Schools that teach programming with the BBC micro:bit need something on the floor that pupils can command. We want a small robot car with a gripper, driven by the micro:bit that each pupil already owns. The car must drive, steer, follow a line on a classroom mat, and take hold of light objects such as paper cups and wooden blocks and move them to another place on the floor. Lifting isn't asked for.

Pupils aged about eight and up will use it indoors, on tables and smooth floors. They push in their own controller, change the cells without tools and should see how the machine works. The gripper must come off with a screwdriver, so that the car can also be taught alone. It is bought by the class set, so it must be cheap.

| Need | Target or limit |
|---|---|
| Yearly volume | 20,000 |
| Size, gripper closed | at most 160 long, 95 wide, 85 mm high |
| Mass, ready to run | at most 200 g |
| Object to move | 50 g, up to 30 mm wide, at least 60 mm tall, standing on the floor |
| Speed, fresh cells | at least 0.25 m/s |
| Turning | on the spot, empty and with the 50 g object |
| Supply | 4.5 V from replaceable household cells |
| Controller | micro:bit, 51.6 x 42 x 1.6 mm, edge contacts on a grid of 40 places at 1.27 mm; pushed in with up to 30 N |
| Line to follow | dark, 20 mm wide, on a pale mat |

---

**What 50 g on the floor asks**

The object stays on the floor, so I need drag and grip, not lift. With a friction of 0.4, the drag is 0.05 x 9.81 x 0.4 = 0.20 N. Backing up with the object, two jaws must hold that by friction alone. At 0.3 on the jaw faces, each has to press with 0.20 / (2 x 0.3) = 0.33 N. That is little, and a small hobby servo is enough.

Tipping matters more. If I hold a 30 mm block 41 mm above the floor, the drag tips it with 0.20 x 41 = 8 N mm, and its weight resists with 0.49 x 15 = 7.4 N mm. A single thin plate on each side would let it rock. Each jaw therefore gets two plates with a 6.5 mm gap, which grip between 36.5 and 46 mm above the floor. An object 60 mm tall reaches both.

**Fitting it into 160 mm and 200 g**

The circuit board is also the chassis. A separate plastic plate of 80 x 85 x 2 mm would add about 14 g, a mould and more wiring. The worst load on the board is the controller being pushed in, with 30 N, 25.7 mm ahead of the axle. The nose support is 55 mm ahead. Where the board narrows to 59.6 mm, the moment is 16 x 24.5 = 392 N mm on a section of 25.4 mm³, or about 15 MPa. FR4 takes about 300 MPa in bending.

The controller stands upright in an edge socket 8.6 mm deep, its display forward. Laid flat in the same row it would add 33 mm to a robot of 139 mm and break the length limit. Laid over the cells, it would block them.

Three alkaline cells give 4.5 V. AA cells weigh about 69 g against 34 g for AAA, which would take the robot from 175 to 210 g. So it is AAA, side by side in a bought holder above the motors, open at the top.

The common plastic-cased gearmotors weigh about 30 g each, 40 g more for the pair than N20 metal gearmotors, and also break the limit. Two N20s lie end to end across the board. At 133 rpm and a tyre radius of 21.5 mm, the car does 13.9 x 0.0215 = 0.30 m/s. Dragging the object takes about 0.002 N m a wheel, against 0.04 N m available.

The N20s have no usable mounting feet, so each snaps into a moulded ABS cover that screws to the board. The cover's roof clears the motor by 0.1 mm, so tightening the screws doesn't bend the board. Its posts rise to 15 mm and carry the cell holder, with room below for the leads.

The third support is a polypropylene roller on an acetal pin, under the nose. It rolls forward and skids sideways in a turn, which costs some turning effort but needs no swivel.

**Two jaws from one servo**

One servo for each jaw would be the simplest mechanically. But the drive motors draw 2 x 0.55 A stalled and each servo 0.8 A, so two servos make 2.7 A from a holder rated at 2 A. With one servo it is 1.9 A, to which the electronics can add up to 0.6 A: the helper controller must keep the drives from stalling together. A parallel-jaw linkage would keep the faces square to the object, at the price of several more pivots in each jaw. I choose two swinging jaws, geared together by toothed sectors on their roots.

The pivots are 25 mm apart, so both sectors have 20 teeth of module 1.25 to the full circle. Ten are cut, over 180 degrees, for a swing of 116. If the right jaw alone is blocked, the servo's whole stall torque goes through the mesh: 0.165 / 0.0125 = 13 N on a tooth 1.5 mm thick, about 30 MPa in bending.

On fresh cells the servo gives 0.135 N m for seconds. At the outermost grip tooth, 52 mm out, that is 0.135 / (2 x 0.052) = 1.3 N a jaw. Holding 0.33 N there takes 0.034 N m. I estimate that the servo can hold 0.04 indefinitely, so the margin is thin and has to be tested.

The servo hangs upside down through the top panel, shaft downward, and carries the left jaw on a disc horn. The right jaw turns on a steel post riveted into the bottom panel. Its brass bush is 9 mm long with 0.07 mm of play, so the tip, 54 mm out, can droop by 0.07 / 9 x 54 = 0.4 mm. A bush only as long as the plate is thick would allow 2.5 mm.

Between the panels, 17 mm standoffs take the 3 mm under the jaws, 9.5 mm of jaw and 2.6 mm of screw head, and leave 1.9 mm. The gripper stands on two 15 mm standoffs, 53 mm apart. They seat on the flanges of soldered brass nuts, so the clamping load stays in metal and out of the board.

**Making 20,000**

There are six plates in each robot, from five outlines, all of 1.5 mm aluminium 5052-H32, black anodised. That makes 120,000 blanks a year, which pays for stamping tools, and a tool cuts all the teeth of a sector in one stroke. Both upper arms are the same blank, one turned over. The only machining after the press is two tapped holes for the servo and two reamed seats, for post and bush.

Covers, wheels, roller, pin and roller bracket are injection moulded. The covers part at the foot, and windows in the roof form the snap barbs without slides. The tyres are pressed in natural rubber and stretched over a rib on the rim. The four jaw spacers are cold headed; post and bush are turned. Motors, servo with horn, holder, standoffs, sockets and screws are bought.

**Wiring, assembly and service**

The cells feed the board through a keyed plug. A slide switch cuts every drive, and a diode keeps the controller's USB supply away from them. Each motor has two short leads. The servo's ribbon, 230 mm long, is curled beside the controller. No cable crosses a moving joint.

The board is soldered first. Then come the roller, the motors in their covers, the wheels and the holder. The gripper's base, with the right jaw on it, is screwed to the short standoffs. The top, with servo and left jaw, goes on last with the sectors in mesh. Controller and cells follow.

To remove the gripper, the user unplugs the servo and undoes two screws beside the top panel, whose edge leaves 3 mm from the screw's axis for the driver.

**Check against the brief**

- Size: met. 139 mm long and 82 mm wide; the servo ends at 70.4 mm and the ribbon's top curl at about 74 mm. Swung out sideways, the jaws span about 133 mm.
- Mass: met by a summed estimate of 175 g.
- Object: height met; width met. On straight grip edges a round object of 30 mm would open each jaw by about 16 degrees, and just to keep it from slipping out forward would take a friction of tan 16 = 0.29, nearly all of my 0.3. What is left couldn't hold the drag of 50 g when the car backs up. The grip edges of all four jaw plates are therefore turned inward toward the tips. That holds the jaws further open, so the turn is 19.5 degrees. With the pivot 12.5 mm from the middle, and the rearmost tooth 11.5 mm inward and 40.4 mm ahead of it, the edges stand parallel at 2 x (12.5 - 11.5 x cos 19.5 + 40.4 x sin 19.5) = 30.3 mm. There they don't push a round object out, and 0.33 N a jaw holds it like a block. When shut, the jaws meet only at their tips. The long hold on 50 g is to be tested.
- Speed: met on fresh cells, 0.30 m/s.
- Turning on the spot, empty: met by estimate, to be tested. Slightly over half the weight is on the wheels, whose tyres can give about 0.74 N x 35 mm = 26 N mm. The skidding roller takes about 13.
- Turning on the spot with 50 g: missed. The object adds 0.20 x 108 = 22 N mm, 35 in all. The limit is about 30 g; heavier objects must be steered in arcs. Before release, a swivelling nose wheel must replace the cheap roller, at a higher price, and motors and drive wheels must move out by 5 mm on each side, which makes the car 92 mm wide. The tyres then give 0.74 x 40 = 30 N mm, 8 more than the object takes; whether the nose wheel's own drag keeps within those 8 has to be tested, and it has to fit into the 14.9 mm under the board.
- Supply: met when fresh, with three AAA cells that snap out by hand. The servo is rated from 4.5 V up, which part-used cells don't give: its maker must clear it for less, or another be chosen.
- Controller: met; 30 N brings about 15 MPa in the board and 20 MPa in the roller's pin, whose acetal yields at about 60.
- Line: to be tested. The two sensors' centres are 17 mm apart, inside a 20 mm line, but their windows span 22 mm and look from 8.4 mm above the mat. They must move inward by at least 1 mm each, and hang lower if they read badly from there.
- Gripper removable with a screwdriver: met.
- Seeing how it works: met in the gripper, with open sectors and a clear servo case. The drive gears are hidden; their black covers must be moulded clear.
- Cost: not costed. Parts, tools and labour have to be priced, and the buyer asked for a limit.

The changes required before release are not yet in the model: it still has the roller and the motors and drive wheels of the 82 mm wide car.

Two weak spots stay open. The servo's plug fits its bare pins either way round, with only the header's colours to guide the pupil; the header needs a keyed shroud. And a knock on either jaw goes straight into the servo's gears; a slipping clutch must go between horn and jaw.

design.py (build123d, millimetres) builds the pieces and their assembly, and ends with product, the parts list, where each made piece names the folder of its shop programs. Its other words: bodies: what moves as one, the first standing still; joins: how the copies of a body hold; joints: a tree, each at 0 in the pose drawn; couples: gears, screws, belts and cables; rolls: how it runs on the floor; cables: drawn only; order: each copy with the way it comes from, and how far; show: about six seconds of the product at work; along: threaded on before the wire is fixed; yearly: how many are made in a year; spec: the ratings, loads, sizes and flows of such a product; drives: what moves each axis; tools: tool points with their payload. Part 1 of 3:

FILE: design.py
"""Maqueen robot car with the Beetle pincer. x: to its left, y: backward, z: up; the origin is on the floor under the wheel axle."""
import math

from build123d import *


DRAFT = 0.8
LEAN = math.tan(math.radians(DRAFT))
M3_CLEAR = 3.2
PILOT_D = 1.75  # for ST2.2 screws in plastic
PEG_D, PEG_H, PEG_HOLE = 1.3, 1.3, 1.4  # locating pegs of the mouldings
PIN_PITCH, PIN_W, PIN_HOLE = 2.54, 0.64, 1.0  # 0.1 inch headers

# Wheels
TYRE_R, TYRE_W, TYRE_STRETCH = 21.5, 9.6, 0.4
TREADS, TREAD_SLANT, GROOVE_W, GROOVE_DEPTH = 30, 30, 1.1, 0.7
RIM_R, RIM_BORE_R, WHEEL_X = 19.3, 17.1, 30.4
BEAD_W, BEAD_H = 3.6, 0.5  # rib on the rim that keeps the tyre on
HUB_W, HUB_BOSS_R, HUB_EYE_D, HUB_DISH = 10.5, 3.7, 2.4, 0.6
SPOKES, SPOKE_W, SPOKE_END_R, SPOKE_TURN = 6, 1.6, 18.2, 65
BOSS_AT_R, SMALL_BOSS_R, SMALL_BORE, BIG_BOSS_R, BIG_BORE, BIG_BORE_DEPTH = 9.6, 2.7, 3.0, 3.5, 5.0, 2.5
FORK_ROOT, FORK_END, FORK_WALL, FORK_POCKET_R = (10.5, 2.1), (18.4, 4.9), 1.1, 16.2
HUB_PLAY, HUB_CRUSH, HUB_RIB_R, HUB_RIB_L = 0.04, 0.12, 0.3, 3  # only two short crush ribs grip the shaft: about 60 N pull a wheel off
AXLE_Z = TYRE_R

# N20 gearmotors
MOTOR_FACE_X, MOTOR_W, MOTOR_H, GEARBOX_L, CAN_L, END_CAP_L = 28.3, 12, 10, 9, 15, 1.2
SHAFT_D, SHAFT_FLAT, SHAFT_L, SHAFT_BOSS_D, SHAFT_BOSS_L = 3, 2.5, 9.3, 3.9, 0.6
TERMINAL_Y, TERMINAL_L = 3.5, 2
MOTOR_L = GEARBOX_L + CAN_L
MOTOR_STAGES = [(12, 25), (11, 32), (14, 34), (13, 35), (10, 38)]  # pinion, wheel: 150 to 1 in all
GEAR_CENTRES, GEAR_PIN_D = 3.6, 0.8

# Chassis board
BOARD_T, BOARD_TOP = 1.6, AXLE_Z - MOTOR_H / 2
BOARD_Z = BOARD_TOP - BOARD_T
NOSE_Y, NOSE_X, WING_X, WING_Y, WAIST_X = -60, 19.5, 39.5, -24.5, 29.8
TAIL_Y, TAIL_CHAMFER = 25, 5  # the tail carries the slide switch clear of the cell holder
MOUNT_X, MOUNT_Y, NUT_FLANGE_D, NUT_FLANGE_H = 26.5, -44.5, 6, 0.5
NUT_D, NUT_L, NUT_HOLE = 4.2, 4, 4.4  # barrel of an M3 solder nut and its plated hole
HEADER_X, HEADER_Y, HEADER_BASE_H, HEADER_PIN_H = 36.3, -30.7, 2.5, 8.5
LAMP_X, LAMP_Y, LAMP_R, LAMP_LEG = 19.7, -49, 2.9, 1.6
RANGER_Y, RECEIVER_Y, SENSOR_X, SENSOR_Y, SENSOR_LEGS = -33.6, -52, 8.5, -37, (2.8, 1.8)
PH_PITCH, PH_HOLE, PH_BODY, PH_SOCKET_H, PH_PLUG_TOP = 2, 0.75, (5.9, 4.5), 6, 8  # JST PH
XH_PITCH, XH_BODY, XH_SOCKET_H, XH_PLUG_TOP = 2.5, (7.4, 5.75), 7, 9.8  # JST XH
MOTOR_SOCKET, CELL_SOCKET = (5, 12), (-12, 21.8)  # the cells plug in behind their holder

# micro:bit and its edge socket
BIT_W, BIT_H, BIT_T, BIT_Y, BIT_Z = 51.6, 42, 1.6, -25.7, 21
MATRIX_PITCH, MATRIX_Z, BUTTON_X, BUTTON_Z = 4, 20.5, 20.4, 21
USB_LEGS = [(3.5, BIT_H - 1.9, 1.3), (2.4, BIT_H - 4.5, 0.9)]  # x, z, diameter: the socket's shell is soldered through the board
EDGE_L, EDGE_W, EDGE_H, EDGE_PITCH, EDGE_WAYS = 56.8, 8.6, 11, 1.27, 40

# Motor covers
COVER_WALL, COVER_END, COVER_PLAY, COVER_ROOF = 1.5, 1.25, 0.25, 1.5
COVER_HEADROOM, LEAD_IN = 0.1, 0.3  # the foot seats on the board and the roof clears the motor, so that the screws bend neither
COVER_RIB_XS, COVER_RIB_R, COVER_CRUSH = (7, 17.5), 0.5, 0.04  # four ribs centre the motor's can
CLIP_X, CLIP_W, CLIP_SLIT, CLIP_L, CLIP_BARB, CLIP_WINDOW = 11.7, 3, 1, 9, 0.4, 1.6  # a tongue in each side wall snaps under the can's round side
CLIP_Y = MOTOR_W / 2 - CLIP_BARB
CLIP_Z = MOTOR_H / 2 - math.sqrt((MOTOR_W / 2) ** 2 - CLIP_Y ** 2) - 0.05
POST_X, POST_Y, POST_D, POST_H, PILOT_DEPTH = 16.5, 12, 5.2, 15, 6.7
COVER_PEGS = [(x, side * (MOTOR_W / 2 + COVER_PLAY + COVER_WALL / 2)) for x, side in ((8, 1), (25, -1))]

# Cell holder, a stock one for three AAA cells (IEC LR03: 10.5 x 44.5 at most, with a flat minus contact of 4.3 at least)
CELL_D, CELL_L, CELL_PITCH = 10.3, 44.3, POST_Y
HOLDER_Z, HOLDER_H, HOLDER_Y, HOLDER_FLOOR, HOLDER_CORNER = BOARD_TOP + POST_H, 11.7, 18.7, 1.5, 3
HOLDER_IN_X, HOLDER_END, DIVIDER_T = 24.7, 1.9, 1.4
LIP_X, LIP_T, LIP_CURL, SILL_H = (7.2, 22.8), 1, 36, 3  # the lips curl so many degrees over the outer cells
CATCH_W, DIVIDER_H, DIVIDER_LOW = 8, 8.1, 3.2  # a sprung catch in the front divider does the same for the middle cell
RECESS_D, RECESS_DEPTH = 7, 0.8
CONTACT_H, BAY_R = HOLDER_FLOOR + CELL_D / 2, (CELL_PITCH - DIVIDER_T) / 2
STRIP_T, STRIP_W, TAG_W, TAG_L, TAG_EYE = 0.3, 6.4, 2.4, 9.8, 8.5
STUD_D, STUD_BORE, STUD_HOLE, STUD_HEAD_D, STUD_HEAD_H, STUD_SET_D, STUD_SET_H = 2.2, 1.7, 2.3, 4.7, 0.7, 3.8, 0.5
STUD_GRIP = STRIP_T + HOLDER_END - RECESS_DEPTH
STRIP_X = HOLDER_IN_X - STRIP_T
SPRING_WIRE, SPRING_L = 0.5, 2 * STRIP_X - STUD_HEAD_H - CELL_L  # 8 long when free; it presses with about 5 N
SPRING_TURNS = [(0, 1.9, 0), (1.5, 3, 0), (5, 1.7, 1), (5.6, 1.2, 1)]  # turns, radius, share of the height: a flat eye, the cone, a flat tip
SINK_D = 4.0  # seat of an ISO 7050 ST2.2 head

# Nose roller
ROLLER_R, ROLLER_END_R, ROLLER_L, ROLLER_BAND, ROLLER_Y = 6, 3.4, 19, 4, -55
PIN_D, PIN_HOLE_D, ROLLER_PLAY = 3.5, 3.7, 0.25
PIN_HEAD_D, PIN_HEAD_L, PIN_SET_D, PIN_SET_L = 4.4, 2.6, 5, 1.4  # the right end is hot-staked
CHEEK_X, CHEEK_T, CHEEK_R = 12, 2.1, 4
CUP_Y, CUP_H, CUP_WALL = (-47.2, -41.8), 6.8, 1.5
CUP_SCREW = (9.2, -44.5)
CUP_PEGS = [(side * (CHEEK_X - CHEEK_T / 2), -51) for side in (1, -1)]

# Pincer
SHEET = 1.5
SHORT_STANDOFF, LONG_STANDOFF, STANDOFF_AF = 15, 17, 4.7
STANDOFF_Z = BOARD_TOP + NUT_FLANGE_H
BOTTOM_Z = STANDOFF_Z + SHORT_STANDOFF
TOP_Z = BOTTOM_Z + SHEET + LONG_STANDOFF
PILLARS = [(20, -45.3), (-20, -45.3), (0, -72.2)]
PANEL_X, PANEL_REAR, PANEL_FRONT, PANEL_CHAMFER, PANEL_TAB = 23.5, -41.5, -71.2, 4.6, 6.3
SLOT_W, SIDE_SLOT, REAR_SLOT_X = 3.2, [(-15.1, -61), (-15.1, -65.7)], 10.1
BOTTOM_X, BOTTOM_REAR, BOTTOM_APEX = 37.3, -40, -80.5
LOBE_R = 7  # the bottom panel swells round the pivot post
SECTOR_MODULE, SECTOR_TEETH, SECTOR_CUT, SECTOR_BACKLASH = 1.25, 20, 10, 0.15
PIVOT_X, PIVOT_Y = SECTOR_MODULE * SECTOR_TEETH / 2, -61.2
JAW_OPEN, JAW_SHUT, JAW_TRAVEL = 19, 3, 116
SPACER_D, JAW_GAP = 4.2, 6.5
SPACER_HOLE, SPACER_GRIP, SPACER_THREAD, SPACER_DRILLED = 3, 0.04, 4.4, 5.3  # its knurled spigot in the forearm, and its blind M3
SPACER_TAIL_BORE, SPACER_RIVET_D, SPACER_RIVET_H = 2, 4.2, 0.45  # its hollow tail is rolled over under the forearm
SHANK_X, SHANK_W, SPACER_YS, JAW_SLOT_W, JAW_SLOT_L = -4.1, 7.4, (-18.5, -32.7), 2.2, 7.2
FLANK_X, HEEL, SHOULDER, ARM_END_X, NOTCH_R = -9.2, (-11.9, -15.7), (11.3, -5.2), 10.6, 7
ELBOW_Y, WRIST, TIP_Y = -36.5, (-6, -41.7), -52.1
GRIP_X, GRIP_Y, GRIP_TEETH, GRIP_PITCH, GRIP_FLANK, GRIP_R, GULLET_R = -11.5, -40.4, 5, 2.6, 25, 0.8, 0.5
GRIP_TURN = 19.5  # the grip edges turn inward about their rearmost tooth, so that they stand parallel on an object of 30
HORN_D, HORN_T, HORN_HUB_D, HORN_HUB_H, HORN_HOLE_R, HORN_BORE, HORN_EYE = 20, 2.5, 7.5, 2.9, 7, 2.7, 6
HORN_TURN, HORN_SINK_D, HORN_SINK = 54, 5, 1
SPLINE_TEETH, SPLINE_D, SPLINE_ROOT_D = 20, 4.8, 4.4  # micro servo spline
JOURNAL_D, JOURNAL_PLAY, JOURNAL_FLOAT, POST_GRIP, POST_THREAD, COLLAR_D, COLLAR_H = 5, 0.07, 0.15, 0.04, 6.5, 8, 1  # pivot post; its play leaves room for the bush to close as it is pressed in
TAIL_BORE, TAIL_BORE_TOP, RIVET_D, RIVET_H = 3.6, -1, 6.4, 0.55  # its hollow tail is rolled over under the panel
BUSH_D, BUSH_L, BUSH_GRIP, BUSH_SLEEVE_D, BUSH_FLANGE_D = 7, 9, 0.08, 6.8, 9  # a long bush keeps the driven jaw's tip level within 0.5
CORE_D = 2.5  # of M3

# Micro servo, measured from its output axis and from the seat of its ears, shaft up
SERVO_L, SERVO_W, SERVO_WALL, SERVO_MID = 22.6, 12, 0.8, 5.4
EAR_SPAN, EAR_T, EAR_HOLES, EAR_RIM, EAR_POCKET = 31.4, 2.5, 28, 1, 0.7
SERVO_BASE, SERVO_SEAM, SERVO_DECK, SERVO_ROOF, SERVO_CROWN, SERVO_TIP = -18.4, -12.6, -2.5, 4.3, 8.3, 11.5
LAY_X, SERVO_MOTOR_X = 6, 11.7
SERVO_STAGES = [(0.2, 9, 48), (0.25, 10, 38), (0.3, 8, 32), (0.4, 7, 23)]  # module, pinion, wheel
CASE_SCREWS = [(SERVO_MID + 10, -4.7), (SERVO_MID - 10, 4.7)]
LEAD_D, LEAD_Z = 1.2, -16.6
EAR_Z = TOP_Z + SHEET
FOREARM_Z = EAR_Z - SERVO_TIP - HORN_T - SHEET
UPPER_Z = FOREARM_Z + SHEET + JAW_GAP
BUSH_FLANGE_H = FOREARM_Z - BOTTOM_Z - SHEET - COLLAR_H
EAR_SCREWS = [(PIVOT_X - SERVO_MID + side * EAR_HOLES / 2, PIVOT_Y) for side in (1, -1)]

# The servo's 230 mm ribbon, curled up beside the controller: guide points (x, y, z, twist)
RIBBON = [(15.9, -61.5, 68.1, 0), (17.1, -61.3, 69, 10), (19, -60.4, 70.5, 40), (19.9, -57.4, 72.5, 55), (20.1, -52.3, 71.7, 40), (19.6, -46.2, 69.5, 15),
          (19.4, -45.5, 63.3, 9), (20.4, -47.2, 58.4, 12), (24.3, -48.4, 56.6, 20), (28.2, -47.6, 55.6, 34), (30.5, -43.5, 56, 62), (28.6, -38.3, 54.5, 92),
          (24.6, -35.6, 59.1, 115), (18.2, -31.9, 57.8, 124), (18.2, -29.7, 51.6, 121), (24.5, -30.1, 49, 103), (29.7, -33, 55.7, 73), (32.3, -25.6, 58.9, 27),
          (22.6, -21.1, 58.1, 22), (21.9, -22.1, 49.7, 43), (27.8, -23.8, 47.8, 15), (31.1, -20.6, 48.2, -40), (31.3, -16.6, 45, -43), (28.7, -17.4, 39.8, 3),
          (26.5, -24.8, 39.4, 52), (31.2, -28.4, 50.4, 77), (40, -29.8, 45.5, 88), (34.3, -26.8, 35.5, 60), (27.4, -25.7, 38.8, 46), (27.4, -30.8, 44.6, 39),
          (35.3, -33.9, 43.7, 53), (34.1, -41.1, 44.7, 104), (26.4, -41.5, 46.8, 137), (22.7, -31.9, 41.5, 179), (17.9, -34, 36.7, 188), (18.3, -40.1, 35.9, 196),
          (24.9, -42.4, 38.4, 163), (32, -40.3, 41.5, 129), (32.4, -32, 38.1, 127), (35, -31, 35, 152), (35, -30.7, 33, 149), (35, -30.7, 31.2, 151)]
MOTOR_WIRE_D, CELL_WIRE_D = 0.9, 1.3  # AWG 28 and 26

UP = (Align.CENTER, Align.CENTER, Align.MIN)
DOWN = (Align.CENTER, Align.CENTER, Align.MAX)
X, Y, Z = (1, 0, 0), (0, 1, 0), (0, 0, 1)


def polar(r, degrees):
    return r * math.cos(math.radians(degrees)), r * math.sin(math.radians(degrees))


def outline(corners, plane=Plane.XY):
    """A face on the plane from corners (x, y) or (x, y, radius)."""
    points, ends = [Vector(c[0], c[1]) for c in corners], []
    for k, corner in enumerate(corners):
        p, r = points[k], corner[2] if len(corner) > 2 else 0
        a, b = (points[k - 1] - p).normalized(), (points[(k + 1) % len(points)] - p).normalized()
        half = math.radians(a.get_angle(b)) / 2
        reach = r / math.tan(half)
        ends.append((p + a * reach, p + (a + b).normalized() * (r / math.sin(half) - r), p + b * reach) if r else (p, None, p))
    edges = []
    for (start, middle, end), following in zip(ends, ends[1:] + ends[:1]):
        if middle is not None:
            edges.append(Edge.make_three_point_arc(start, middle, end))
        if (following[0] - end).length > 1e-6:
            edges.append(Edge.make_line(end, following[0]))
    face = Face(Wire(edges))
    return plane * (face if face.normal_at().Z > 0 else -face)


def oblong(x0, x1, y0, y1, r=0):
    return [(x0, y0, r), (x1, y0, r), (x1, y1, r), (x0, y1, r)]


def mirrored(corners):
    return [(-x, *rest) for x, *rest in reversed(corners)]


def symmetric(half):
    return half + mirrored([c for c in half if c[0]])


def level(z):
    return Plane.XY.offset(z)


def block(x, y, z, mode=Mode.ADD):
    """A box feature between the given limits."""
    with Locations((sum(x) / 2, sum(y) / 2, sum(z) / 2)):
        Box(abs(x[1] - x[0]), abs(y[1] - y[0]), abs(z[1] - z[0]), mode=mode)


def rounds(places, d, z0, z1, mode=Mode.ADD):
    """Upright round bosses, or holes, at each place (x, y)."""
    with Locations(*[(x, y, (z0 + z1) / 2) for x, y in places]):
        Cylinder(d / 2, abs(z1 - z0), mode=mode)


def cored(places, d, mouth, floor, mode=Mode.SUBTRACT):
    """Holes that a mould's pins leave: d across halfway down, and drafted."""
    taper = abs(mouth - floor) / 2 * LEAN * (1 if floor < mouth else -1)
    with Locations(*[(x, y, (mouth + floor) / 2) for x, y in places]):
        Cone(d / 2 - taper, d / 2 + taper, abs(mouth - floor), mode=mode)


def turned(profile, mode=Mode.ADD):
    """A feature revolved about z from corners (r, z)."""
    revolve(outline(profile, Plane.XZ), Axis.Z, mode=mode)


def teeth(module, count, angles, shift=0.0, addendum=1.0, backlash=0.03, tip_r=0, root_r=0, two_arcs=False):
    """Corners of 20 degree involute teeth at the given angles; each flank is one arc, or two that meet on the pitch circle."""
    pressure = math.radians(20)
    pitch_r = module * count / 2
    base_r, top, root = pitch_r * math.cos(pressure), pitch_r + module * (addendum + shift), pitch_r - module * (addendum + 0.25 - shift)
    base_half = (module * (math.pi / 2 + 2 * shift * math.tan(pressure)) - backlash) / (2 * pitch_r) + math.tan(pressure) - pressure

    def flank(r):
        roll = math.sqrt(max(r / base_r, 1) ** 2 - 1)
        return Vector(polar(r, math.degrees(base_half - roll + math.atan(roll)))), Vector(polar(1, math.degrees(base_half - roll)))

    def arc(r0, r1, foot_r, head_r):
        (foot, way0), (head, way1) = flank(r0), flank(r1)
        knee = foot + way0 * ((head - foot).cross(way1).Z / way0.cross(way1).Z)
        reach = min((knee - foot).length - 1.2 * foot_r, (head - knee).length - head_r, (knee - flank(max(r0, base_r))[0]).length)
        return knee, 0.9 * reach / math.tan(math.radians(way0.get_angle(way1)) / 2)

    arcs = [arc(root, pitch_r, root_r, 0), arc(pitch_r, top, 0, tip_r)] if two_arcs else [arc(root, top, root_r, tip_r)]
    side = [(flank(root)[0], root_r), *arcs, (flank(top)[0], tip_r)]
    one = [(Vector(p.X, -p.Y), r) for p, r in side] + side[::-1]
    return [(*tuple(p.rotate(Axis.Z, angle))[:2], r) for angle in angles for p, r in one]


# ---------------------------------------------------------------- chassis board

BOARD_OUTLINE = symmetric([(NOSE_X, NOSE_Y, 5), (WING_X, NOSE_Y + WING_X - NOSE_X, 5), (WING_X, WING_Y, 3), (WAIST_X, WING_Y, 1),
                           (WAIST_X, TAIL_Y - TAIL_CHAMFER, 3), (WAIST_X - TAIL_CHAMFER, TAIL_Y, 3)])
MOUNTS = [(MOUNT_X, MOUNT_Y), (-MOUNT_X, MOUNT_Y)]
COVER_SCREWS = [(i * POST_X, j * POST_Y) for i in (1, -1) for j in (1, -1)]
CUP_SCREWS = [(side * CUP_SCREW[0], CUP_SCREW[1]) for side in (1, -1)]
BOARD_PEGS = [(side * x, side * y) for side in (1, -1) for x, y in COVER_PEGS] + CUP_PEGS
BOARD_SCREW_HOLE = 2.4
HEADER_ROWS = [HEADER_Y + k * PIN_PITCH for k in (-1, 0, 1)]  # ground, supply, signal
HEADER_PINS = [(side * (HEADER_X + k * PIN_PITCH / 2), y) for side in (1, -1) for y in HEADER_ROWS for k in (-1, 1)]
LAMP_PINS = [(side * LAMP_X + k * PIN_PITCH / 2, LAMP_Y + LAMP_LEG) for side in (1, -1) for k in (-1, 1)]
RANGER_PINS = [((k - 1.5) * PIN_PITCH, RANGER_Y) for k in range(4)]
RECEIVER_PINS = [(k * PIN_PITCH, RECEIVER_Y) for k in (-1, 0, 1)]
SENSOR_PINS = [(side * SENSOR_X + i * SENSOR_LEGS[0] / 2, SENSOR_Y + j * SENSOR_LEGS[1] / 2) for side in (1, -1) for i in (-1, 1) for j in (-1, 1)]
MOTOR_PINS = [(side * MOTOR_SOCKET[0], MOTOR_SOCKET[1] + k * PH_PITCH / 2) for side in (1, -1) for k in (-1, 1)]
CELL_PINS = [(CELL_SOCKET[0] + k * XH_PITCH / 2, CELL_SOCKET[1]) for k in (1, -1)]


def make_chassis_board():
    with BuildPart() as board:
        extrude(outline(BOARD_OUTLINE), BOARD_T)
        for places, d in ((MOUNTS, NUT_HOLE), (COVER_SCREWS + CUP_SCREWS, BOARD_SCREW_HOLE), (BOARD_PEGS, PEG_HOLE),
                          (HEADER_PINS + RANGER_PINS + LAMP_PINS + RECEIVER_PINS + CELL_PINS, PIN_HOLE), (SENSOR_PINS + MOTOR_PINS, PH_HOLE)):
            rounds(places, d, 0, BOARD_T, Mode.SUBTRACT)
    return board.part


def make_solder_nut():
    """Flange and barrel are soldered to the plated hole. The standoff seats on the flange, so that its preload stays in the metal."""
    with BuildPart() as nut:
        turned([(1.5, -NUT_L), (NUT_D / 2 - LEAD_IN, -NUT_L), (NUT_D / 2, LEAD_IN - NUT_L), (NUT_D / 2, 0), (NUT_FLANGE_D / 2, 0), (NUT_FLANGE_D / 2, NUT_FLANGE_H, 0.2), (1.5, NUT_FLANGE_H)])
    return nut.part


def make_edge_socket():
    """Upright 80-way socket for the micro:bit's edge."""
    with BuildPart() as socket:
        extrude(outline(oblong(-EDGE_L / 2, EDGE_L / 2, -EDGE_W / 2, EDGE_W / 2, 2.5)), EDGE_H)
        chamfer(socket.faces().sort_by(Axis.Z)[-1].edges(), 0.4)
        gap, floor = BIT_T / 2 - 0.02, BIT_Z - BOARD_TOP
        extrude(outline(symmetric([(gap, floor), (gap, EDGE_H - 0.8), (gap + 0.6, EDGE_H)]), Plane.YZ), BIT_W / 2 + 0.03, both=True, mode=Mode.SUBTRACT)
        with Locations((0, 0, 0)), GridLocations(EDGE_PITCH, EDGE_W, EDGE_WAYS, 2):
            Box(0.5, 0.5, EDGE_H - 3, align=UP, mode=Mode.SUBTRACT)
    return socket.part


def make_header_strip():
    with BuildPart() as strip:
        with GridLocations(PIN_PITCH, 1, 2, 1):
            Box(PIN_PITCH, PIN_PITCH - 0.04, HEADER_BASE_H, align=UP)
            Box(PIN_W - 0.04, PIN_W - 0.04, HEADER_BASE_H, align=UP, mode=Mode.SUBTRACT)
        chamfer(strip.edges().filter_by(Axis.Z).filter_by(lambda e: abs(e.center().Y) > 1), 0.4)
    return strip.part


def make_header_pin():
    with BuildPart() as pin:
        block((-PIN_W / 2, PIN_W / 2), (-PIN_W / 2, PIN_W / 2), (-3, HEADER_PIN_H))
        chamfer(pin.faces().sort_by(Axis.Z)[-1].edges(), 0.2)
    return pin.part


def make_headlamp():
    """5 mm LED lying on the board, its legs bent down."""
    with BuildPart() as lamp:
        revolve(outline([(0, 0), (LAMP_R, 0), (LAMP_R, -1), (2.5, -1), (2.5, -8.6, 2.45), (0, -8.6)], level(LAMP_R)), Axis((0, 0, LAMP_R), Y))
        for x in (-PIN_PITCH / 2, PIN_PITCH / 2):
            leg = [(0, LAMP_R + 0.25), (LAMP_LEG + 0.25, LAMP_R + 0.25, 1), (LAMP_LEG + 0.25, -3), (LAMP_LEG - 0.25, -3), (LAMP_LEG - 0.25, LAMP_R - 0.25, 0.5), (0, LAMP_R - 0.25)]
            extrude(outline(leg, Plane.YZ.offset(x)), 0.25, both=True)
    return lamp.part


def make_receiver():
    """Infrared receiver in its shield, looking forward."""
    with BuildPart() as receiver:
        extrude(outline(oblong(-3.3, 3.3, -2, 1.2, 0.4)), 7.6)
        with Locations((0, -1.6, 4.4)):
            Sphere(2.3)
        rounds([(x, 0) for x, _ in RECEIVER_PINS], 0.6, -3, 0)
    return receiver.part


def make_ranger_socket():
    with BuildPart() as socket:
        Box(4 * PIN_PITCH, PIN_PITCH, 8.5, align=UP)
        with Locations(*[(x, 0, 8.5) for x, _ in RANGER_PINS]):
            Box(1, 1, 6, align=DOWN, mode=Mode.SUBTRACT)
        rounds([(x, 0) for x, _ in RANGER_PINS], 0.6, -3, 0)
    return socket.part


def make_line_sensor():
    """Reflective sensor that hangs under the board, emitter and receiver side by side."""
    with BuildPart() as sensor:
        Box(6.4, 4.9, 6.5, align=DOWN)
        rounds([(side * SENSOR_LEGS[0] / 2, 0) for side in (1, -1)], 2.2, -6.5, -5.7, Mode.SUBTRACT)
        with GridLocations(*SENSOR_LEGS, 2, 2):
            Cylinder(0.25, BOARD_T + 0.8, align=UP)
    return sensor.part


def jst_socket(pitch, length, width, height):
    """Two ways, with its key slot."""
    with BuildPart() as socket:
        Box(length, width, height, align=UP)
        block((0.55 - length / 2, length / 2 - 0.55), (0.65 - width / 2, width / 2 - 0.65), (1.5, height), Mode.SUBTRACT)
        block((-0.6, 0.6), (-width / 2, 0), (2.5, height), Mode.SUBTRACT)
        rounds([(-pitch / 2, 0), (pitch / 2, 0)], pitch / 4, -3, 5)
    return socket.part


def jst_plug(pitch, length, width, top):
    """For the socket of this length and width."""
    half_l, half_w = length / 2 - 0.53, width / 2 - 0.63
    with BuildPart() as plug:
        block((-half_l, half_l), (-half_w, half_w), (1.5, top))
        block((-half_l - 0.5, half_l + 0.5), (-half_w, half_w), (top - 0.8, top))
        block((-0.5, 0.5), (-half_w - 0.6, 0), (2.7, top))
        rounds([(-pitch / 2, 0), (pitch / 2, 0)], pitch / 4, 1.5, 5.2, Mode.SUBTRACT)
    return plug.part


def make_lead_socket():
    return jst_socket(PH_PITCH, *PH_BODY, PH_SOCKET_H)


def make_lead_plug():
    return jst_plug(PH_PITCH, *PH_BODY, PH_PLUG_TOP)


def make_supply_socket():
    return jst_socket(XH_PITCH, *XH_BODY, XH_SOCKET_H)


def make_supply_plug():
    return jst_plug(XH_PITCH, *XH_BODY, XH_PLUG_TOP)


# ---------------------------------------------------------------- micro:bit; its origin is the middle of the lower edge

def usb_legs():
    with BuildSketch(Plane.XZ) as legs:
        for x, z, d in USB_LEGS:
            with Locations((x, z), (-x, z)):
                Circle(d / 2)
    return legs.sketch


def make_controller():
    with BuildPart() as bit:
        extrude(outline(symmetric([(BIT_W / 2, 0, 1), (BIT_W / 2, BIT_H, 3)]), Plane.XZ), BIT_T / 2, both=True)
        with BuildSketch(Plane.XZ):
            with Locations(*[(x, 9) for x in (-21.5, -11.4, 0, 11.4, 21.5)]):
                Circle(2)
        extrude(amount=BIT_T, both=True, mode=Mode.SUBTRACT)
        extrude(usb_legs(), BIT_T, both=True, mode=Mode.SUBTRACT)
        for x, z, size in ((14, 29, 6), (-8, 27, 5), (19, 16, 2), (13, 16, 2)):  # radio processor, USB chip, compass, accelerometer
            block((x - size / 2, x + size / 2), (0, BIT_T / 2 + 0.9), (z - size / 2, z + size / 2))
    return bit.part


def make_matrix_led():
    with BuildPart() as led:
        block((-0.45, 0.45), (-BIT_T / 2 - 0.6, -BIT_T / 2), (-0.9, 0.9))
    return led.part


def make_controller_button():
    with BuildPart() as button:
        face = Plane.XZ.offset(BIT_T / 2)
        extrude(outline(oblong(-3.05, 3.05, -3.05, 3.05, 0.3), face), 3.4)
        with BuildSketch(face.offset(3.4)):
            with GridLocations(4.3, 4.3, 2, 2):
                Circle(0.5)
        extrude(amount=0.3)
        with BuildSketch(face):
            with GridLocations(4.5, 7.4, 2, 2):
                Rectangle(0.8, 1.6)
        extrude(amount=0.5)
    return button.part


def make_button_cap():
    with BuildPart() as cap:
        with BuildSketch(Plane.XZ.offset(BIT_T / 2 + 3.4)):
            Circle(1.75)
        extrude(amount=1.3)
        fillet(cap.faces().sort_by(Axis.Y)[0].edges(), 0.3)
    return cap.part


def make_usb_socket():
    """Micro-B."""
    with BuildPart() as usb:
        back = BIT_T / 2
        extrude(outline(symmetric([(3.75, back, 0.5), (3.75, back + 1.6, 0.4), (2.7, back + 2.6, 0.4)]), level(BIT_H - 5)), 6)
        extrude(usb_legs(), back + 0.15, both=True)
        extrude(outline(symmetric([(3.45, back + 0.3, 0.3), (3.45, back + 1.5, 0.2), (2.6, back + 2.3, 0.2)]), level(BIT_H - 3)), 4, mode=Mode.SUBTRACT)
        block((-2.5, 2.5), (back + 0.6, back + 1.2), (BIT_H - 3, BIT_H + 0.3))
    return usb.part


def make_controller_socket():
    """The micro:bit's own battery socket, left empty."""
    with BuildPart() as socket:
        back = BIT_T / 2
        block((-3.95, 3.95), (back, back + 5.5), (BIT_H - 6, BIT_H))
        block((-3.95, 3.95), (back, back + 3), (BIT_H - 7.6, BIT_H - 6))
        block((-2.7, 2.7), (back + 0.9, back + 4.7), (BIT_H - 4.8, BIT_H), Mode.SUBTRACT)
        block((-0.7, 0.7), (back + 4, back + 5.5), (BIT_H - 3.5, BIT_H), Mode.SUBTRACT)
        rounds([(side * PH_PITCH / 2, back + 2.6) for side in (1, -1)], 0.5, BIT_H - 4.8, BIT_H - 1)
    return socket.part


def make_reset_button():
    with BuildPart() as button:
        back = BIT_T / 2
        block((-3, 3), (back, back + 3.6), (BIT_H - 6.3, BIT_H - 0.3))
        with BuildSketch(Plane.XZ.offset(-back - 3.6)):
            with Locations((0, BIT_H - 3.3)):
                Circle(1.7)
        extrude(amount=-0.9)
    return button.part


# ---------------------------------------------------------------- gearmotor; z is its shaft, from the gearbox's face

def flatted(d, across, z):
    """A round of diameter d between two flats."""
    with BuildSketch(level(z)) as section:
        Circle(d / 2)
        Rectangle(d, across, mode=Mode.INTERSECT)
    return section.sketch


def d_section(d, over_flat, z):
    with BuildSketch(level(z)) as section:
        Circle(d / 2)
        with Locations((0, over_flat)):
            Rectangle(d, d, mode=Mode.SUBTRACT)
    return section.sketch


GEAR_PINS = [polar(GEAR_CENTRES, 30), polar(GEAR_CENTRES, -30)]
GEAR_AXES = [(0, 0), *GEAR_PINS, *GEAR_PINS, (0, 0)]  # rotor, four cluster gears, output
GEAR_LEVELS = [(-8.15, -7.5, -6.7), (-7.35, -6.8, -5.65), (-6.65, -5.65, -3.4), (-4.75, -3.6, -0.85)]  # wheel from, wheel to, pinion to


def spur_gear(module, count, pinion, z, turn):
    """Section of a wheel or pinion; a tooth of the pinion and a gap of the wheel point along turn."""
    angles = [turn + (k + (0 if pinion else 0.5)) * 360 / count for k in range(count)]
    return outline(teeth(module, count, angles, shift=0.35 if pinion else -0.35, addendum=0.9), level(z))


def motor_gear(stage, pinion, z, turn=0):
    (x0, y0), (x1, y1) = GEAR_AXES[stage:stage + 2]
    toward = math.degrees(math.atan2(y1 - y0, x1 - x0)) + (0 if pinion else 180)
    return spur_gear(2 * GEAR_CENTRES / sum(MOTOR_STAGES[stage]), MOTOR_STAGES[stage][0 if pinion else 1], pinion, z, toward + turn)


def make_gearbox():
    """Three brass plates, riveted to two posts and the two gear pins."""
    with BuildPart() as box:
        for z in (-0.8, -5.6, -GEARBOX_L):
            extrude(outline(oblong(-MOTOR_W / 2, MOTOR_W / 2, -MOTOR_H / 2, MOTOR_H / 2, 0.6), level(z)), 0.8)
        rounds([(-4.4, 3.4), (-4.4, -3.4)], 2.2, -GEARBOX_L, 0)
        rounds(GEAR_PINS[:1], 2.6, -5.6, -4.8, Mode.SUBTRACT)
        rounds(GEAR_PINS, GEAR_PIN_D, -GEARBOX_L, 0)
        rounds([(0, 0)], SHAFT_BOSS_D, 0, SHAFT_BOSS_L)
        rounds([(0, 0)], SHAFT_D + 0.06, -0.8, SHAFT_BOSS_L, Mode.SUBTRACT)
        rounds([(0, 0)], 1.06, -5.6, -4.8, Mode.SUBTRACT)
        rounds([(0, 0)], 4, -GEARBOX_L, -GEARBOX_L + 0.8, Mode.SUBTRACT)
        rounds([(4.5, 0), (-4.5, 0)], 1.6, -0.8, 0, Mode.SUBTRACT)
    return box.part


def make_motor_cluster(stage):
    """The wheel of one stage and the pinion of the next."""
    low, middle, top = GEAR_LEVELS[stage]
    with BuildPart() as gear:
        extrude(motor_gear(stage, False, low), middle - low)
        extrude(motor_gear(stage + 1, True, middle), top - middle)
        if stage == 1:  # a hub holds it off the rear plate
            rounds([(0, 0)], 1.6, GEAR_LEVELS[0][0], low)
        rounds([(0, 0)], GEAR_PIN_D + 0.04, -GEARBOX_L, 0, Mode.SUBTRACT)
    return gear.part


def make_motor_first_gear():
    return make_motor_cluster(0)


def make_motor_second_gear():
    return make_motor_cluster(1)


def make_motor_third_gear():
    return make_motor_cluster(2)


def make_motor_fourth_gear():
    return make_motor_cluster(3)


def make_motor_can():
    with BuildPart() as can:
        extrude(flatted(MOTOR_W, MOTOR_H, -MOTOR_L + END_CAP_L), CAN_L - END_CAP_L)
        rounds([(0, 0)], 4, -GEARBOX_L, -GEARBOX_L + 0.7)
        rounds([(0, 0)], 8.4, -MOTOR_L + END_CAP_L, -GEARBOX_L - 0.8, Mode.SUBTRACT)
        rounds([(0, 0)], 1.06, -MOTOR_L, 0, Mode.SUBTRACT)
    return can.part


def make_motor_end_cap():
    with BuildPart() as cap:
        extrude(flatted(MOTOR_W, MOTOR_H, -MOTOR_L), END_CAP_L)
        rounds([(0, 0)], 5, -MOTOR_L - 1.2, -MOTOR_L)
        for x in (TERMINAL_Y, -TERMINAL_Y):
            block((x - 0.15, x + 0.15), (-0.75, 0.75), (-MOTOR_L - TERMINAL_L, -MOTOR_L))
        rounds([(0, 0)], 1.06, -MOTOR_L - 0.6, 0, Mode.SUBTRACT)
    return cap.part


def make_motor_rotor():
    """Three-pole armature with its commutator, shaft and pinion."""
    with BuildPart() as rotor:
        rounds([(0, 0)], 8, -19.5, -11.5)
        with Locations((0, 0, -15.5)), PolarLocations(3.6, 3):
            Box(2, 1.2, 8, mode=Mode.SUBTRACT)
        rounds([(0, 0)], 5.6, -20.5, -10.5)
        rounds([(0, 0)], 2.4, -22.7, -9.9)
        rounds([(0, 0)], 1, -MOTOR_L - 0.5, -7.5)
        extrude(motor_gear(0, True, -8.2), 0.75)
    return rotor.part


def make_motor_shaft():
    with BuildPart() as shaft:
        rounds([(0, 0)], SHAFT_D, -0.9, SHAFT_BOSS_L + 0.4)
        extrude(d_section(SHAFT_D, SHAFT_FLAT, 0), SHAFT_L)
        chamfer(shaft.faces().sort_by(Axis.Z)[-1].edges(), 0.2)
        extrude(motor_gear(4, False, -2.4, -SPOKE_TURN), 1.5)
        rounds([(0, 0)], 1.5, -4.7, -2.4)
        rounds([(0, 0)], 1, -5.6, -4.7)
    return shaft.part


# ---------------------------------------------------------------- motor cover; its origin is on the board under the middle of the axle

def cover_room():
    """What is open toward the board: the motor's pocket with its ribs and lead-in, the notches for shaft and terminals, the tongues' slits, and the lower screw pilots."""
    front, rear, side = MOTOR_FACE_X + COVER_PLAY, MOTOR_FACE_X - MOTOR_L - COVER_PLAY, MOTOR_W / 2 + COVER_PLAY
    depth = MOTOR_H + COVER_HEADROOM
    with BuildPart() as room:
        extrude(outline(oblong(rear, front, -side, side)), depth, taper=DRAFT)
        fillet(room.faces().sort_by(Axis.Z)[-1].edges().filter_by(Axis.X), 0.5)
        with Locations(*[(x, way * (MOTOR_W / 2 + COVER_RIB_R - COVER_CRUSH)) for x in COVER_RIB_XS for way in (1, -1)]):
            Cone(COVER_RIB_R - 0.2, COVER_RIB_R + 0.2, depth, align=UP, mode=Mode.SUBTRACT)
        extrude(outline(oblong(rear - LEAD_IN, front + LEAD_IN, -side - LEAD_IN, side + LEAD_IN)), 3 * LEAD_IN, taper=45)
        extrude(outline(symmetric([(2.6, 0), (2.2, 7.3, 2)]), Plane.YZ.offset(front - 1)), COVER_END + 1)
        extrude(outline(symmetric([(4.7, 0), (4.3, 8.2, 1)]), Plane.YZ.offset(rear - COVER_END)), COVER_END + 1)
        slit = outline(symmetric([(CLIP_SLIT / 2 + CLIP_L * LEAN, 0), (CLIP_SLIT / 2, CLIP_L, 0.4)]), Plane.XZ)
        for way in (1, -1):
            extrude(Pos(CLIP_X + way * (CLIP_W + CLIP_SLIT) / 2) * slit, side + COVER_WALL, both=True)
        cored([(POST_X, POST_Y), (POST_X, -POST_Y)], PILOT_D, 0, PILOT_DEPTH, Mode.ADD)
    return room.part


def cover_windows():
    """The openings in the roof through which the barbs' backs are moulded."""
    side, half = MOTOR_W / 2 + COVER_PLAY, (CLIP_W + CLIP_SLIT) / 2
    with BuildPart() as windows:
        for y0, y1 in ((side - CLIP_WINDOW, side), (-side, CLIP_WINDOW - side)):
            extrude(outline(oblong(CLIP_X - half, CLIP_X + half, y0, y1), level(CLIP_Z)), MOTOR_H, taper=-DRAFT)
    return windows.part


def make_motor_cover():
    front, rear = MOTOR_FACE_X + COVER_PLAY + COVER_END, MOTOR_FACE_X - MOTOR_L - COVER_PLAY - COVER_END
    side, posts = MOTOR_W / 2 + COVER_PLAY + COVER_WALL, [(POST_X, POST_Y), (POST_X, -POST_Y)]
    with BuildPart() as cover:
        extrude(outline(oblong(rear, front, -side, side, 1.2)), MOTOR_H + COVER_HEADROOM + COVER_ROOF, taper=DRAFT)
        fillet(cover.faces().sort_by(Axis.Z)[-1].edges(), 0.8)
        extrude(outline(oblong(POST_X - 0.75, POST_X + 0.75, -POST_Y, POST_Y)), MOTOR_H, taper=DRAFT)
        with Locations(*posts):
            Cone(POST_D / 2, POST_D / 2 - POST_H * LEAN, POST_H, align=UP)
        fillet(cover.edges().filter_by(lambda e: e.length > MOTOR_H - 1 and abs(e.center().X - POST_X) < 1 and side - 0.3 < abs(e.center().Y) < POST_Y - 2), 0.5)
        add(cover_room(), mode=Mode.SUBTRACT)
        barb = [(CLIP_Y, CLIP_Z), (CLIP_Y, CLIP_Z - 0.4), (side - 1, 0), (side - 1, CLIP_Z)]
        for corners in (barb, mirrored(barb)):
            extrude(outline(corners, Plane.YZ.offset(CLIP_X)), CLIP_W / 2 - 0.3, both=True)
        add(cover_windows(), mode=Mode.SUBTRACT)
        cored(posts, PILOT_D, POST_H, POST_H - PILOT_DEPTH)
        rounds(COVER_PEGS, PEG_D, -PEG_H, LEAD_IN)
        chamfer(cover.edges().group_by(Axis.Z)[0], LEAD_IN)
    return cover.part


# ---------------------------------------------------------------- wheel; z is its axis, from the inner face

def hub_windows():
    """The openings between the six spokes and in their forked ends."""
    (root_r, root_w), (end_r, end_w) = FORK_ROOT, FORK_END
    with BuildSketch() as bosses:
        Circle(HUB_BOSS_R)
        for radius, start in ((SMALL_BOSS_R, 0), (BIG_BOSS_R, 360 / SPOKES)):
            with PolarLocations(BOSS_AT_R, SPOKES // 2, start):
                Circle(radius)
    with BuildSketch() as windows:
        Circle(RIM_BORE_R)
        with PolarLocations(0, SPOKES):
            Polygon((0, -SPOKE_W / 2), (BOSS_AT_R, -SPOKE_W / 2), (root_r, -root_w), (end_r, -end_w), (end_r, end_w), (root_r, root_w), (BOSS_AT_R, SPOKE_W / 2), (0, SPOKE_W / 2),
                    align=None, mode=Mode.SUBTRACT)
        add(bosses.sketch, mode=Mode.SUBTRACT)
        inner = windows.vertices().filter_by(lambda v: math.hypot(v.X, v.Y) < HUB_BOSS_R + 0.1)
        fillet(windows.vertices() - inner, 0.45)
        fillet(inner, 1.2)
    with BuildSketch() as pockets:
        with PolarLocations(0, SPOKES):
            Polygon((root_r, FORK_WALL - root_w), (end_r, FORK_WALL - end_w), (end_r, end_w - FORK_WALL), (root_r, root_w - FORK_WALL), align=None)
        Circle(FORK_POCKET_R, mode=Mode.INTERSECT)
        add(bosses.sketch, mode=Mode.SUBTRACT)
        fillet(pockets.vertices(), 0.3)
    return windows.faces() + pockets.faces()


def drafted_window(face):
    """Narrowest at the parting, in the middle of the hub."""
    with BuildPart() as window:
        extrude(face, HUB_W / 2, dir=Z)
        draft(window.faces().filter_by(Axis.Z, reverse=True), Plane.XY, DRAFT)
        mirror(about=level(HUB_W / 2))
    return window.part


HUB_BORE_DEPTH = MOTOR_FACE_X + SHAFT_L - WHEEL_X


def hub_bore():
    """D-bore for the N20's 3 mm shaft, with its ribs and lead-in. The flat carries the torque."""
    rib = HUB_RIB_R - HUB_CRUSH
    with BuildPart() as bore:
        extrude(d_section(SHAFT_D + HUB_PLAY, SHAFT_FLAT + HUB_PLAY / 2, 0), HUB_BORE_DEPTH)
        rounds([polar(SHAFT_D / 2 + rib, angle) for angle in (225, 315)], 2 * HUB_RIB_R, HUB_BORE_DEPTH - HUB_RIB_L, HUB_BORE_DEPTH, Mode.SUBTRACT)
        Cone(SHAFT_D / 2 + 0.4, SHAFT_D / 2 - 0.7, 1.1, align=UP)
    return bore.part


def make_wheel_hub():
    bead, (root_r, root_w), (end_r, end_w) = (TYRE_W - BEAD_W) / 2, FORK_ROOT, FORK_END
    windows = [drafted_window(face) for face in hub_windows()]
    with BuildPart() as face:  # the spokes stand proud of the rim, slope down to it, and sink toward the eye
        with BuildSketch(level(TYRE_W)):
            with PolarLocations(0, SPOKES):
                add(outline([(root_r, -root_w - 0.2), (end_r, -end_w - 0.2), (end_r, end_w + 0.2), (root_r, root_w + 0.2)]))
            Circle(FORK_POCKET_R - 1)
        extrude(amount=HUB_W)
        turned([(0, TYRE_W), (SPOKE_END_R, TYRE_W), (SPOKE_END_R - 0.7, HUB_W, 0.8), (BOSS_AT_R - BIG_BOSS_R - 0.4, HUB_W), (HUB_BOSS_R - 0.4, HUB_W - HUB_DISH), (0, HUB_W - HUB_DISH)], Mode.INTERSECT)
    with BuildPart() as hub:
        turned([(0, 0), (RIM_R - bead * LEAN, 0, 0.3), (RIM_R, bead), (RIM_R + BEAD_H - 0.03, bead + BEAD_H), (RIM_R + BEAD_H, HUB_W / 2),
                (RIM_R + BEAD_H - 0.02, TYRE_W - bead - BEAD_H), (RIM_R, TYRE_W - bead), (RIM_R - bead * LEAN, TYRE_W, 0.3), (0, TYRE_W)])
        add(face.part)
        add(windows, mode=Mode.SUBTRACT)
        bosses = [polar(BOSS_AT_R, k * 360 / SPOKES) for k in range(SPOKES)]
        for mouth, way in ((0, 1), (HUB_W, -1)):
            cored(bosses, SMALL_BORE, mouth, HUB_W / 2)
            cored(bosses[1::2], BIG_BORE, mouth, mouth + way * BIG_BORE_DEPTH)
        add(hub_bore(), mode=Mode.SUBTRACT)
        cored([(0, 0)], HUB_EYE_D, HUB_W, HUB_BORE_DEPTH)
    return hub.part


def make_tyre():
    seat, bead, middle = RIM_R - TYRE_STRETCH, (TYRE_W - BEAD_W) / 2, TYRE_W / 2
    with BuildPart() as tyre:
        turned([(seat, 0), (TYRE_R - 0.3, 0, 0.8), (TYRE_R, middle - 2, 8), (TYRE_R, middle - 0.35), (TYRE_R - GROOVE_DEPTH, middle - 0.25), (TYRE_R - GROOVE_DEPTH, middle + 0.25),
                (TYRE_R, middle + 0.35), (TYRE_R, middle + 2, 8), (TYRE_R - 0.3, TYRE_W, 0.8), (seat, TYRE_W), (seat, TYRE_W - bead),
                (seat + BEAD_H, TYRE_W - bead - BEAD_H), (seat + BEAD_H, bead + BEAD_H), (seat, bead)])
        for way in (1, -1):  # two rows of slanted grooves, half a pitch apart
            with Locations((0, 0, middle + way * TYRE_W / 4)), PolarLocations(TYRE_R + 0.1, TREADS, way * 90 / TREADS):
                Box(2 * GROOVE_DEPTH + 0.4, GROOVE_W, middle / math.cos(math.radians(TREAD_SLANT)) + 0.4, rotation=(way * TREAD_SLANT, 0, 0), mode=Mode.SUBTRACT)
    return tyre.part


# ---------------------------------------------------------------- nose roller

def bracket_room():
    """The cup's hollow between the two screw bosses, and their pilots."""
    with BuildPart() as room:
        floor = CUP_WALL - CUP_H
        grow = (CUP_H - CUP_WALL) * LEAN
        half = CUP_SCREW[0] - 2.3
        loft([outline(oblong(-half + g, half - g, CUP_Y[0] + CUP_WALL + g, CUP_Y[1] - CUP_WALL - g, 0.9), level(z)) for z, g in ((floor, grow), (0, 0))])
        fillet(room.faces().sort_by(Axis.Z)[0].edges(), 0.6)
        cored(CUP_SCREWS, PILOT_D, 0, 1.1 - CUP_H, Mode.ADD)
    return room.part


def make_roller_bracket():
    """Its origin is under the board, below the middle of the wheel axle."""
    axle = ROLLER_R - BOARD_Z
    low, front = axle - CHEEK_R, ROLLER_Y - CHEEK_R
    with BuildPart() as bracket:
        extrude(outline([(CUP_Y[1], 0), (CUP_Y[1] - CUP_H * LEAN, -CUP_H, 1), (ROLLER_Y + CHEEK_R + 1.5, -CUP_H, 1), (ROLLER_Y + CHEEK_R - 0.9, low, CHEEK_R - 0.3),
                         (front + 0.05, low, CHEEK_R), (front - 0.3, 0)], Plane.YZ), CHEEK_X, both=True)
        extrude(outline(symmetric([(CHEEK_X, 0), (CHEEK_X + low * LEAN, low)]), Plane.XZ), -NOSE_Y, mode=Mode.INTERSECT)
        gap = CHEEK_X - CHEEK_T
        loft([outline(oblong(-gap - g, gap + g, NOSE_Y - 2, CUP_Y[0] + g), level(z)) for z, g in ((low, -low * LEAN), (0, 0))], mode=Mode.SUBTRACT)
        add(bracket_room(), mode=Mode.SUBTRACT)
        with Locations(Location((0, ROLLER_Y, axle), (0, 90, 0))):
            Cylinder(PIN_HOLE_D / 2, 2 * CHEEK_X, mode=Mode.SUBTRACT)
        rounds(CUP_PEGS, PEG_D, 0, PEG_H)
    return bracket.part


def make_roller():
    bore, end = (PIN_D + ROLLER_PLAY) / 2, ROLLER_L / 2
    with BuildPart() as roller:
        half = [(bore + end * LEAN, end - 0.3), (bore + 0.4, end), (ROLLER_END_R, end, 0.5), (ROLLER_R - 0.03, ROLLER_BAND / 2, 6)]
        turned([(bore, 0), *half, (ROLLER_R, 0), *[(r, -z, *rest) for r, z, *rest in reversed(half)]])
    return roller.part


PIN_HALF = CHEEK_X - (BOARD_Z - ROLLER_R - PIN_SET_D / 2) * LEAN
PIN_HEAD = [(0, PIN_HALF + PIN_HEAD_L), (PIN_HEAD_D / 2 - 0.5, PIN_HALF + PIN_HEAD_L, 1), (PIN_HEAD_D / 2, PIN_HALF), (PIN_D / 2, PIN_HALF)]


def pin_of(tail):
    """The pin along x, from its head and the corners (r, x) of its tail."""
    with BuildPart() as pin:
        revolve(outline([(x, r, *rest) for r, x, *rest in PIN_HEAD + tail]), Axis.X)
    return pin.part


def make_roller_pin():
    return pin_of([(PIN_D / 2, -PIN_HALF), (PIN_SET_D / 2, -PIN_HALF), (PIN_SET_D / 2, -PIN_HALF - PIN_SET_L, 1), (0, -PIN_HALF - PIN_SET_L)])


# ---------------------------------------------------------------- cell holder; its origin is the middle of its underside

HOLDER_SCREWS = [(POST_X, POST_Y), (-POST_X, -POST_Y)]
CONTACT_YS = (-CELL_PITCH, 0, CELL_PITCH)

def holder_recesses():
    """The three rivet holes and their recesses in the +x end wall."""
    outer = HOLDER_IN_X + HOLDER_END
    with BuildPart() as recesses:
        with Locations(*[Location((outer - RECESS_DEPTH, y, CONTACT_H), (0, 90, 0)) for y in CONTACT_YS]):
            Cone(RECESS_D / 2 - 0.2, RECESS_D / 2 + 0.2, 2 * RECESS_DEPTH, align=UP)
            Cylinder(STUD_HOLE / 2, HOLDER_END - RECESS_DEPTH + 0.3, align=DOWN)
    return recesses.part


def curled_lip(thick, x0, x1):
    """A wall beside a cell that lies on y = 0: it follows the cell over its widest line, and its top slopes outward to lead the cell in."""
    (tip_y, rise), knee = polar(BAY_R, LIP_CURL), CONTACT_H + BAY_R * math.tan(math.radians(LIP_CURL / 2))
    tip_z = CONTACT_H + rise
    section = [(BAY_R, 0), (BAY_R + thick, 0), (BAY_R + thick, knee + 0.4, 3), (tip_y + thick * 0.75, tip_z + 0.9, 0.2), (tip_y, tip_z), (BAY_R, knee, BAY_R - 0.3)]
    with BuildPart() as lip:
        extrude(outline(section, Plane.YZ.offset(x0)), x1 - x0)
        extrude(outline(oblong(x0, x1, -2, tip_z + 0.9, 1), Plane.XZ), -CELL_PITCH, mode=Mode.INTERSECT)
    return lip.part


def make_cell_holder():
    inner, outer = HOLDER_IN_X - CONTACT_H * LEAN, HOLDER_IN_X + HOLDER_END + CONTACT_H * LEAN
    lean = HOLDER_H * LEAN
    lips = [Pos(0, CELL_PITCH) * curled_lip(LIP_T, *sorted(side * x for x in LIP_X)) for side in (1, -1)]
    catch = Rot(0, 0, 180) * curled_lip(DIVIDER_T, -CATCH_W / 2, CATCH_W / 2)
    with BuildPart() as end_wall:
        extrude(outline([(inner, 0), (outer, 0), (outer - lean, HOLDER_H, 0.4), (inner + lean, HOLDER_H, 0.4)], Plane.XZ), HOLDER_Y, both=True)
        extrude(outline(symmetric([(HOLDER_Y, 0), (HOLDER_Y - lean, HOLDER_H, HOLDER_CORNER)]), Plane.YZ), outer, mode=Mode.INTERSECT)
    with BuildPart() as side_wall:  # two lips, with a finger notch between them
        block((-inner - 1, inner + 1), (CELL_PITCH + BAY_R, HOLDER_Y - lean), (0, SILL_H))
        add(lips)
    with BuildPart() as divider:  # low where a link passes over it, with a gusset at the other end
        extrude(outline([(-inner - 1, 0), (inner + 1, 0), (inner + 1, DIVIDER_LOW), (inner - 2, DIVIDER_LOW, 0.8), (inner - 6, DIVIDER_H, 3), (6 - inner, DIVIDER_H, 3), (-inner - 1, HOLDER_H - 1)],
                        Plane.XZ.offset(-BAY_R)), -DIVIDER_T)
        fillet(divider.edges().filter_by(Axis.Y, reverse=True).filter_by(lambda e: e.bounding_box().min.Z > 1), DIVIDER_T / 2 - 0.05)
    with BuildPart() as holder:
        block((-inner - 1, inner + 1), (0.5 - HOLDER_Y, HOLDER_Y - 0.5), (0, HOLDER_FLOOR))
        with PolarLocations(0, 2):
            add([end_wall.part, side_wall.part, divider.part])
        block((-CATCH_W / 2 - 1, CATCH_W / 2 + 1), (-BAY_R - DIVIDER_T, -BAY_R), (HOLDER_FLOOR, HOLDER_H), Mode.SUBTRACT)
        add(catch)
        with PolarLocations(0, 2):
            add(holder_recesses(), mode=Mode.SUBTRACT)
        for side in (1, -1):  # slots for the solder tags
            block((side * (HOLDER_IN_X - 1.2), side * (HOLDER_IN_X - 0.02)), (-side * CELL_PITCH - TAG_W / 2 - 0.3, -side * CELL_PITCH + TAG_W / 2 + 0.3), (0, HOLDER_FLOOR + 0.5), Mode.SUBTRACT)
        with Locations(*[(x, y, HOLDER_FLOOR) for x, y in HOLDER_SCREWS]):
            CounterSinkHole(BOARD_SCREW_HOLE / 2, SINK_D / 2, HOLDER_FLOOR, 90)
    return holder.part


LINK_OUTLINE = oblong(-STRIP_W / 2, STRIP_W / 2, -(CELL_PITCH + STRIP_W) / 2, (CELL_PITCH + STRIP_W) / 2, 3)
LINK_HOLES = [(0, CELL_PITCH / 2), (0, -CELL_PITCH / 2)]
TAG_OUTLINE = symmetric([(TAG_W / 2, -TAG_L, 1), (TAG_W / 2, -STRIP_W / 2 - 0.5, 0.5), (STRIP_W / 2, -STRIP_W / 2 + 0.8, 2), (STRIP_W / 2, STRIP_W / 2, 3)])
TAG_EYE_D = 1.1


def make_cell_link():
    with BuildPart() as link:
        extrude(outline(LINK_OUTLINE), STRIP_T)
        rounds(LINK_HOLES, STUD_HOLE, 0, STRIP_T, Mode.SUBTRACT)
    return link.part


def make_solder_tag():
    with BuildPart() as tag:
        extrude(outline(TAG_OUTLINE), STRIP_T)
        rounds([(0, 0)], STUD_HOLE, 0, STRIP_T, Mode.SUBTRACT)
        rounds([(0, -TAG_EYE)], TAG_EYE_D, 0, STRIP_T, Mode.SUBTRACT)
    return tag.part


def make_contact_stud():
    """A hollow eyelet. Its flange is the cell's contact, or clamps the spring's eye; its thin tail is rolled over in the recess."""
    bore, neck = STUD_BORE / 2, SPRING_TURNS[0][1] - SPRING_WIRE / 2
    with BuildPart() as stud:
        turned([(bore, -STUD_HEAD_H, 0.3), (STUD_HEAD_D / 2, -STUD_HEAD_H, 0.1), (STUD_HEAD_D / 2, -SPRING_WIRE), (neck, -SPRING_WIRE), (neck, 0), (STUD_D / 2, 0), (STUD_D / 2, STUD_GRIP),
                (STUD_SET_D / 2, STUD_GRIP), (STUD_SET_D / 2, STUD_GRIP + STUD_SET_H, 0.45), (bore, STUD_GRIP + STUD_SET_H, 0.45)])
    return stud.part


def make_cell_spring():
    """Conical, as fitted: its small end lies within the cell's minus contact."""
    points = []
    for start, end in zip(SPRING_TURNS, SPRING_TURNS[1:]):
        steps = round(10 * (end[0] - start[0]))
        for k in range(bool(points), steps + 1):
            turns, r, share = (a + (b - a) * k / steps for a, b in zip(start, end))
            points.append((*polar(r, 360 * turns), SPRING_WIRE / 2 + share * (SPRING_L - SPRING_WIRE)))
    with BuildPart() as spring:
        with BuildLine():
            coil = Spline(*points)
        with BuildSketch(Plane(coil @ 0, z_dir=coil % 0)):
            Circle(SPRING_WIRE / 2)
        sweep(is_frenet=True)
    return spring.part


def make_cell():
    with BuildPart() as cell:
        turned([(0, 0), (CELL_D / 2, 0, 0.5), (CELL_D / 2, CELL_L - 1.2, 0.5), (1.85, CELL_L - 1.2), (1.85, CELL_L, 0.3), (0, CELL_L)])
    return cell.part


# ---------------------------------------------------------------- pincer panels

TOP_OUTLINE = symmetric([(0, PANEL_FRONT - PANEL_TAB, 4), (PANEL_TAB, PANEL_FRONT, 1), (PANEL_X - PANEL_CHAMFER, PANEL_FRONT, 1), (PANEL_X, PANEL_FRONT + PANEL_CHAMFER, 1), (PANEL_X, PANEL_REAR, 3.5)])
TOP_SLOTS = [SIDE_SLOT, [(-REAR_SLOT_X, PILLARS[0][1]), (REAR_SLOT_X, PILLARS[0][1])]]
WINDOW_OUTLINE = oblong(PIVOT_X - SERVO_MID - SERVO_L / 2 - 0.15, PIVOT_X - SERVO_MID + SERVO_L / 2 + 0.15, PIVOT_Y - SERVO_W / 2 - 0.15, PIVOT_Y + SERVO_W / 2 + 0.15, 0.8)


def pivot_lobe():
    """Corners of the lobe that carries the bottom panel's slanted edge round the pivot post."""
    apex, post = Vector(0, BOTTOM_APEX), Vector(-PIVOT_X, PIVOT_Y)
    along = (apex - Vector(-BOTTOM_X, BOTTOM_REAR)).normalized()
    foot = apex + along * (post - apex).dot(along)
    peak = post + (foot - post).normalized() * LOBE_R * math.sqrt(2)
    half = (peak - foot).length
    return [(p.X, p.Y, r) for p, r in ((foot - along * half, 3), (peak, LOBE_R), (foot + along * half, 3))]


BOTTOM_OUTLINE = symmetric([(0, BOTTOM_APEX, 4), (BOTTOM_X, BOTTOM_REAR, 4.4)]) + pivot_lobe()


def make_top_panel():
    with BuildPart() as panel:
        extrude(outline(TOP_OUTLINE), SHEET)
        extrude(outline(WINDOW_OUTLINE), SHEET, mode=Mode.SUBTRACT)
        with BuildSketch():
            for a, b in TOP_SLOTS:
                SlotCenterPoint((Vector(a) + Vector(b)) / 2, b, SLOT_W)
        extrude(amount=SHEET, mode=Mode.SUBTRACT)
        rounds(PILLARS, M3_CLEAR, 0, SHEET, Mode.SUBTRACT)
        rounds(EAR_SCREWS, 2.5, 0, SHEET, Mode.SUBTRACT)  # tapped M2.5
    return panel.part
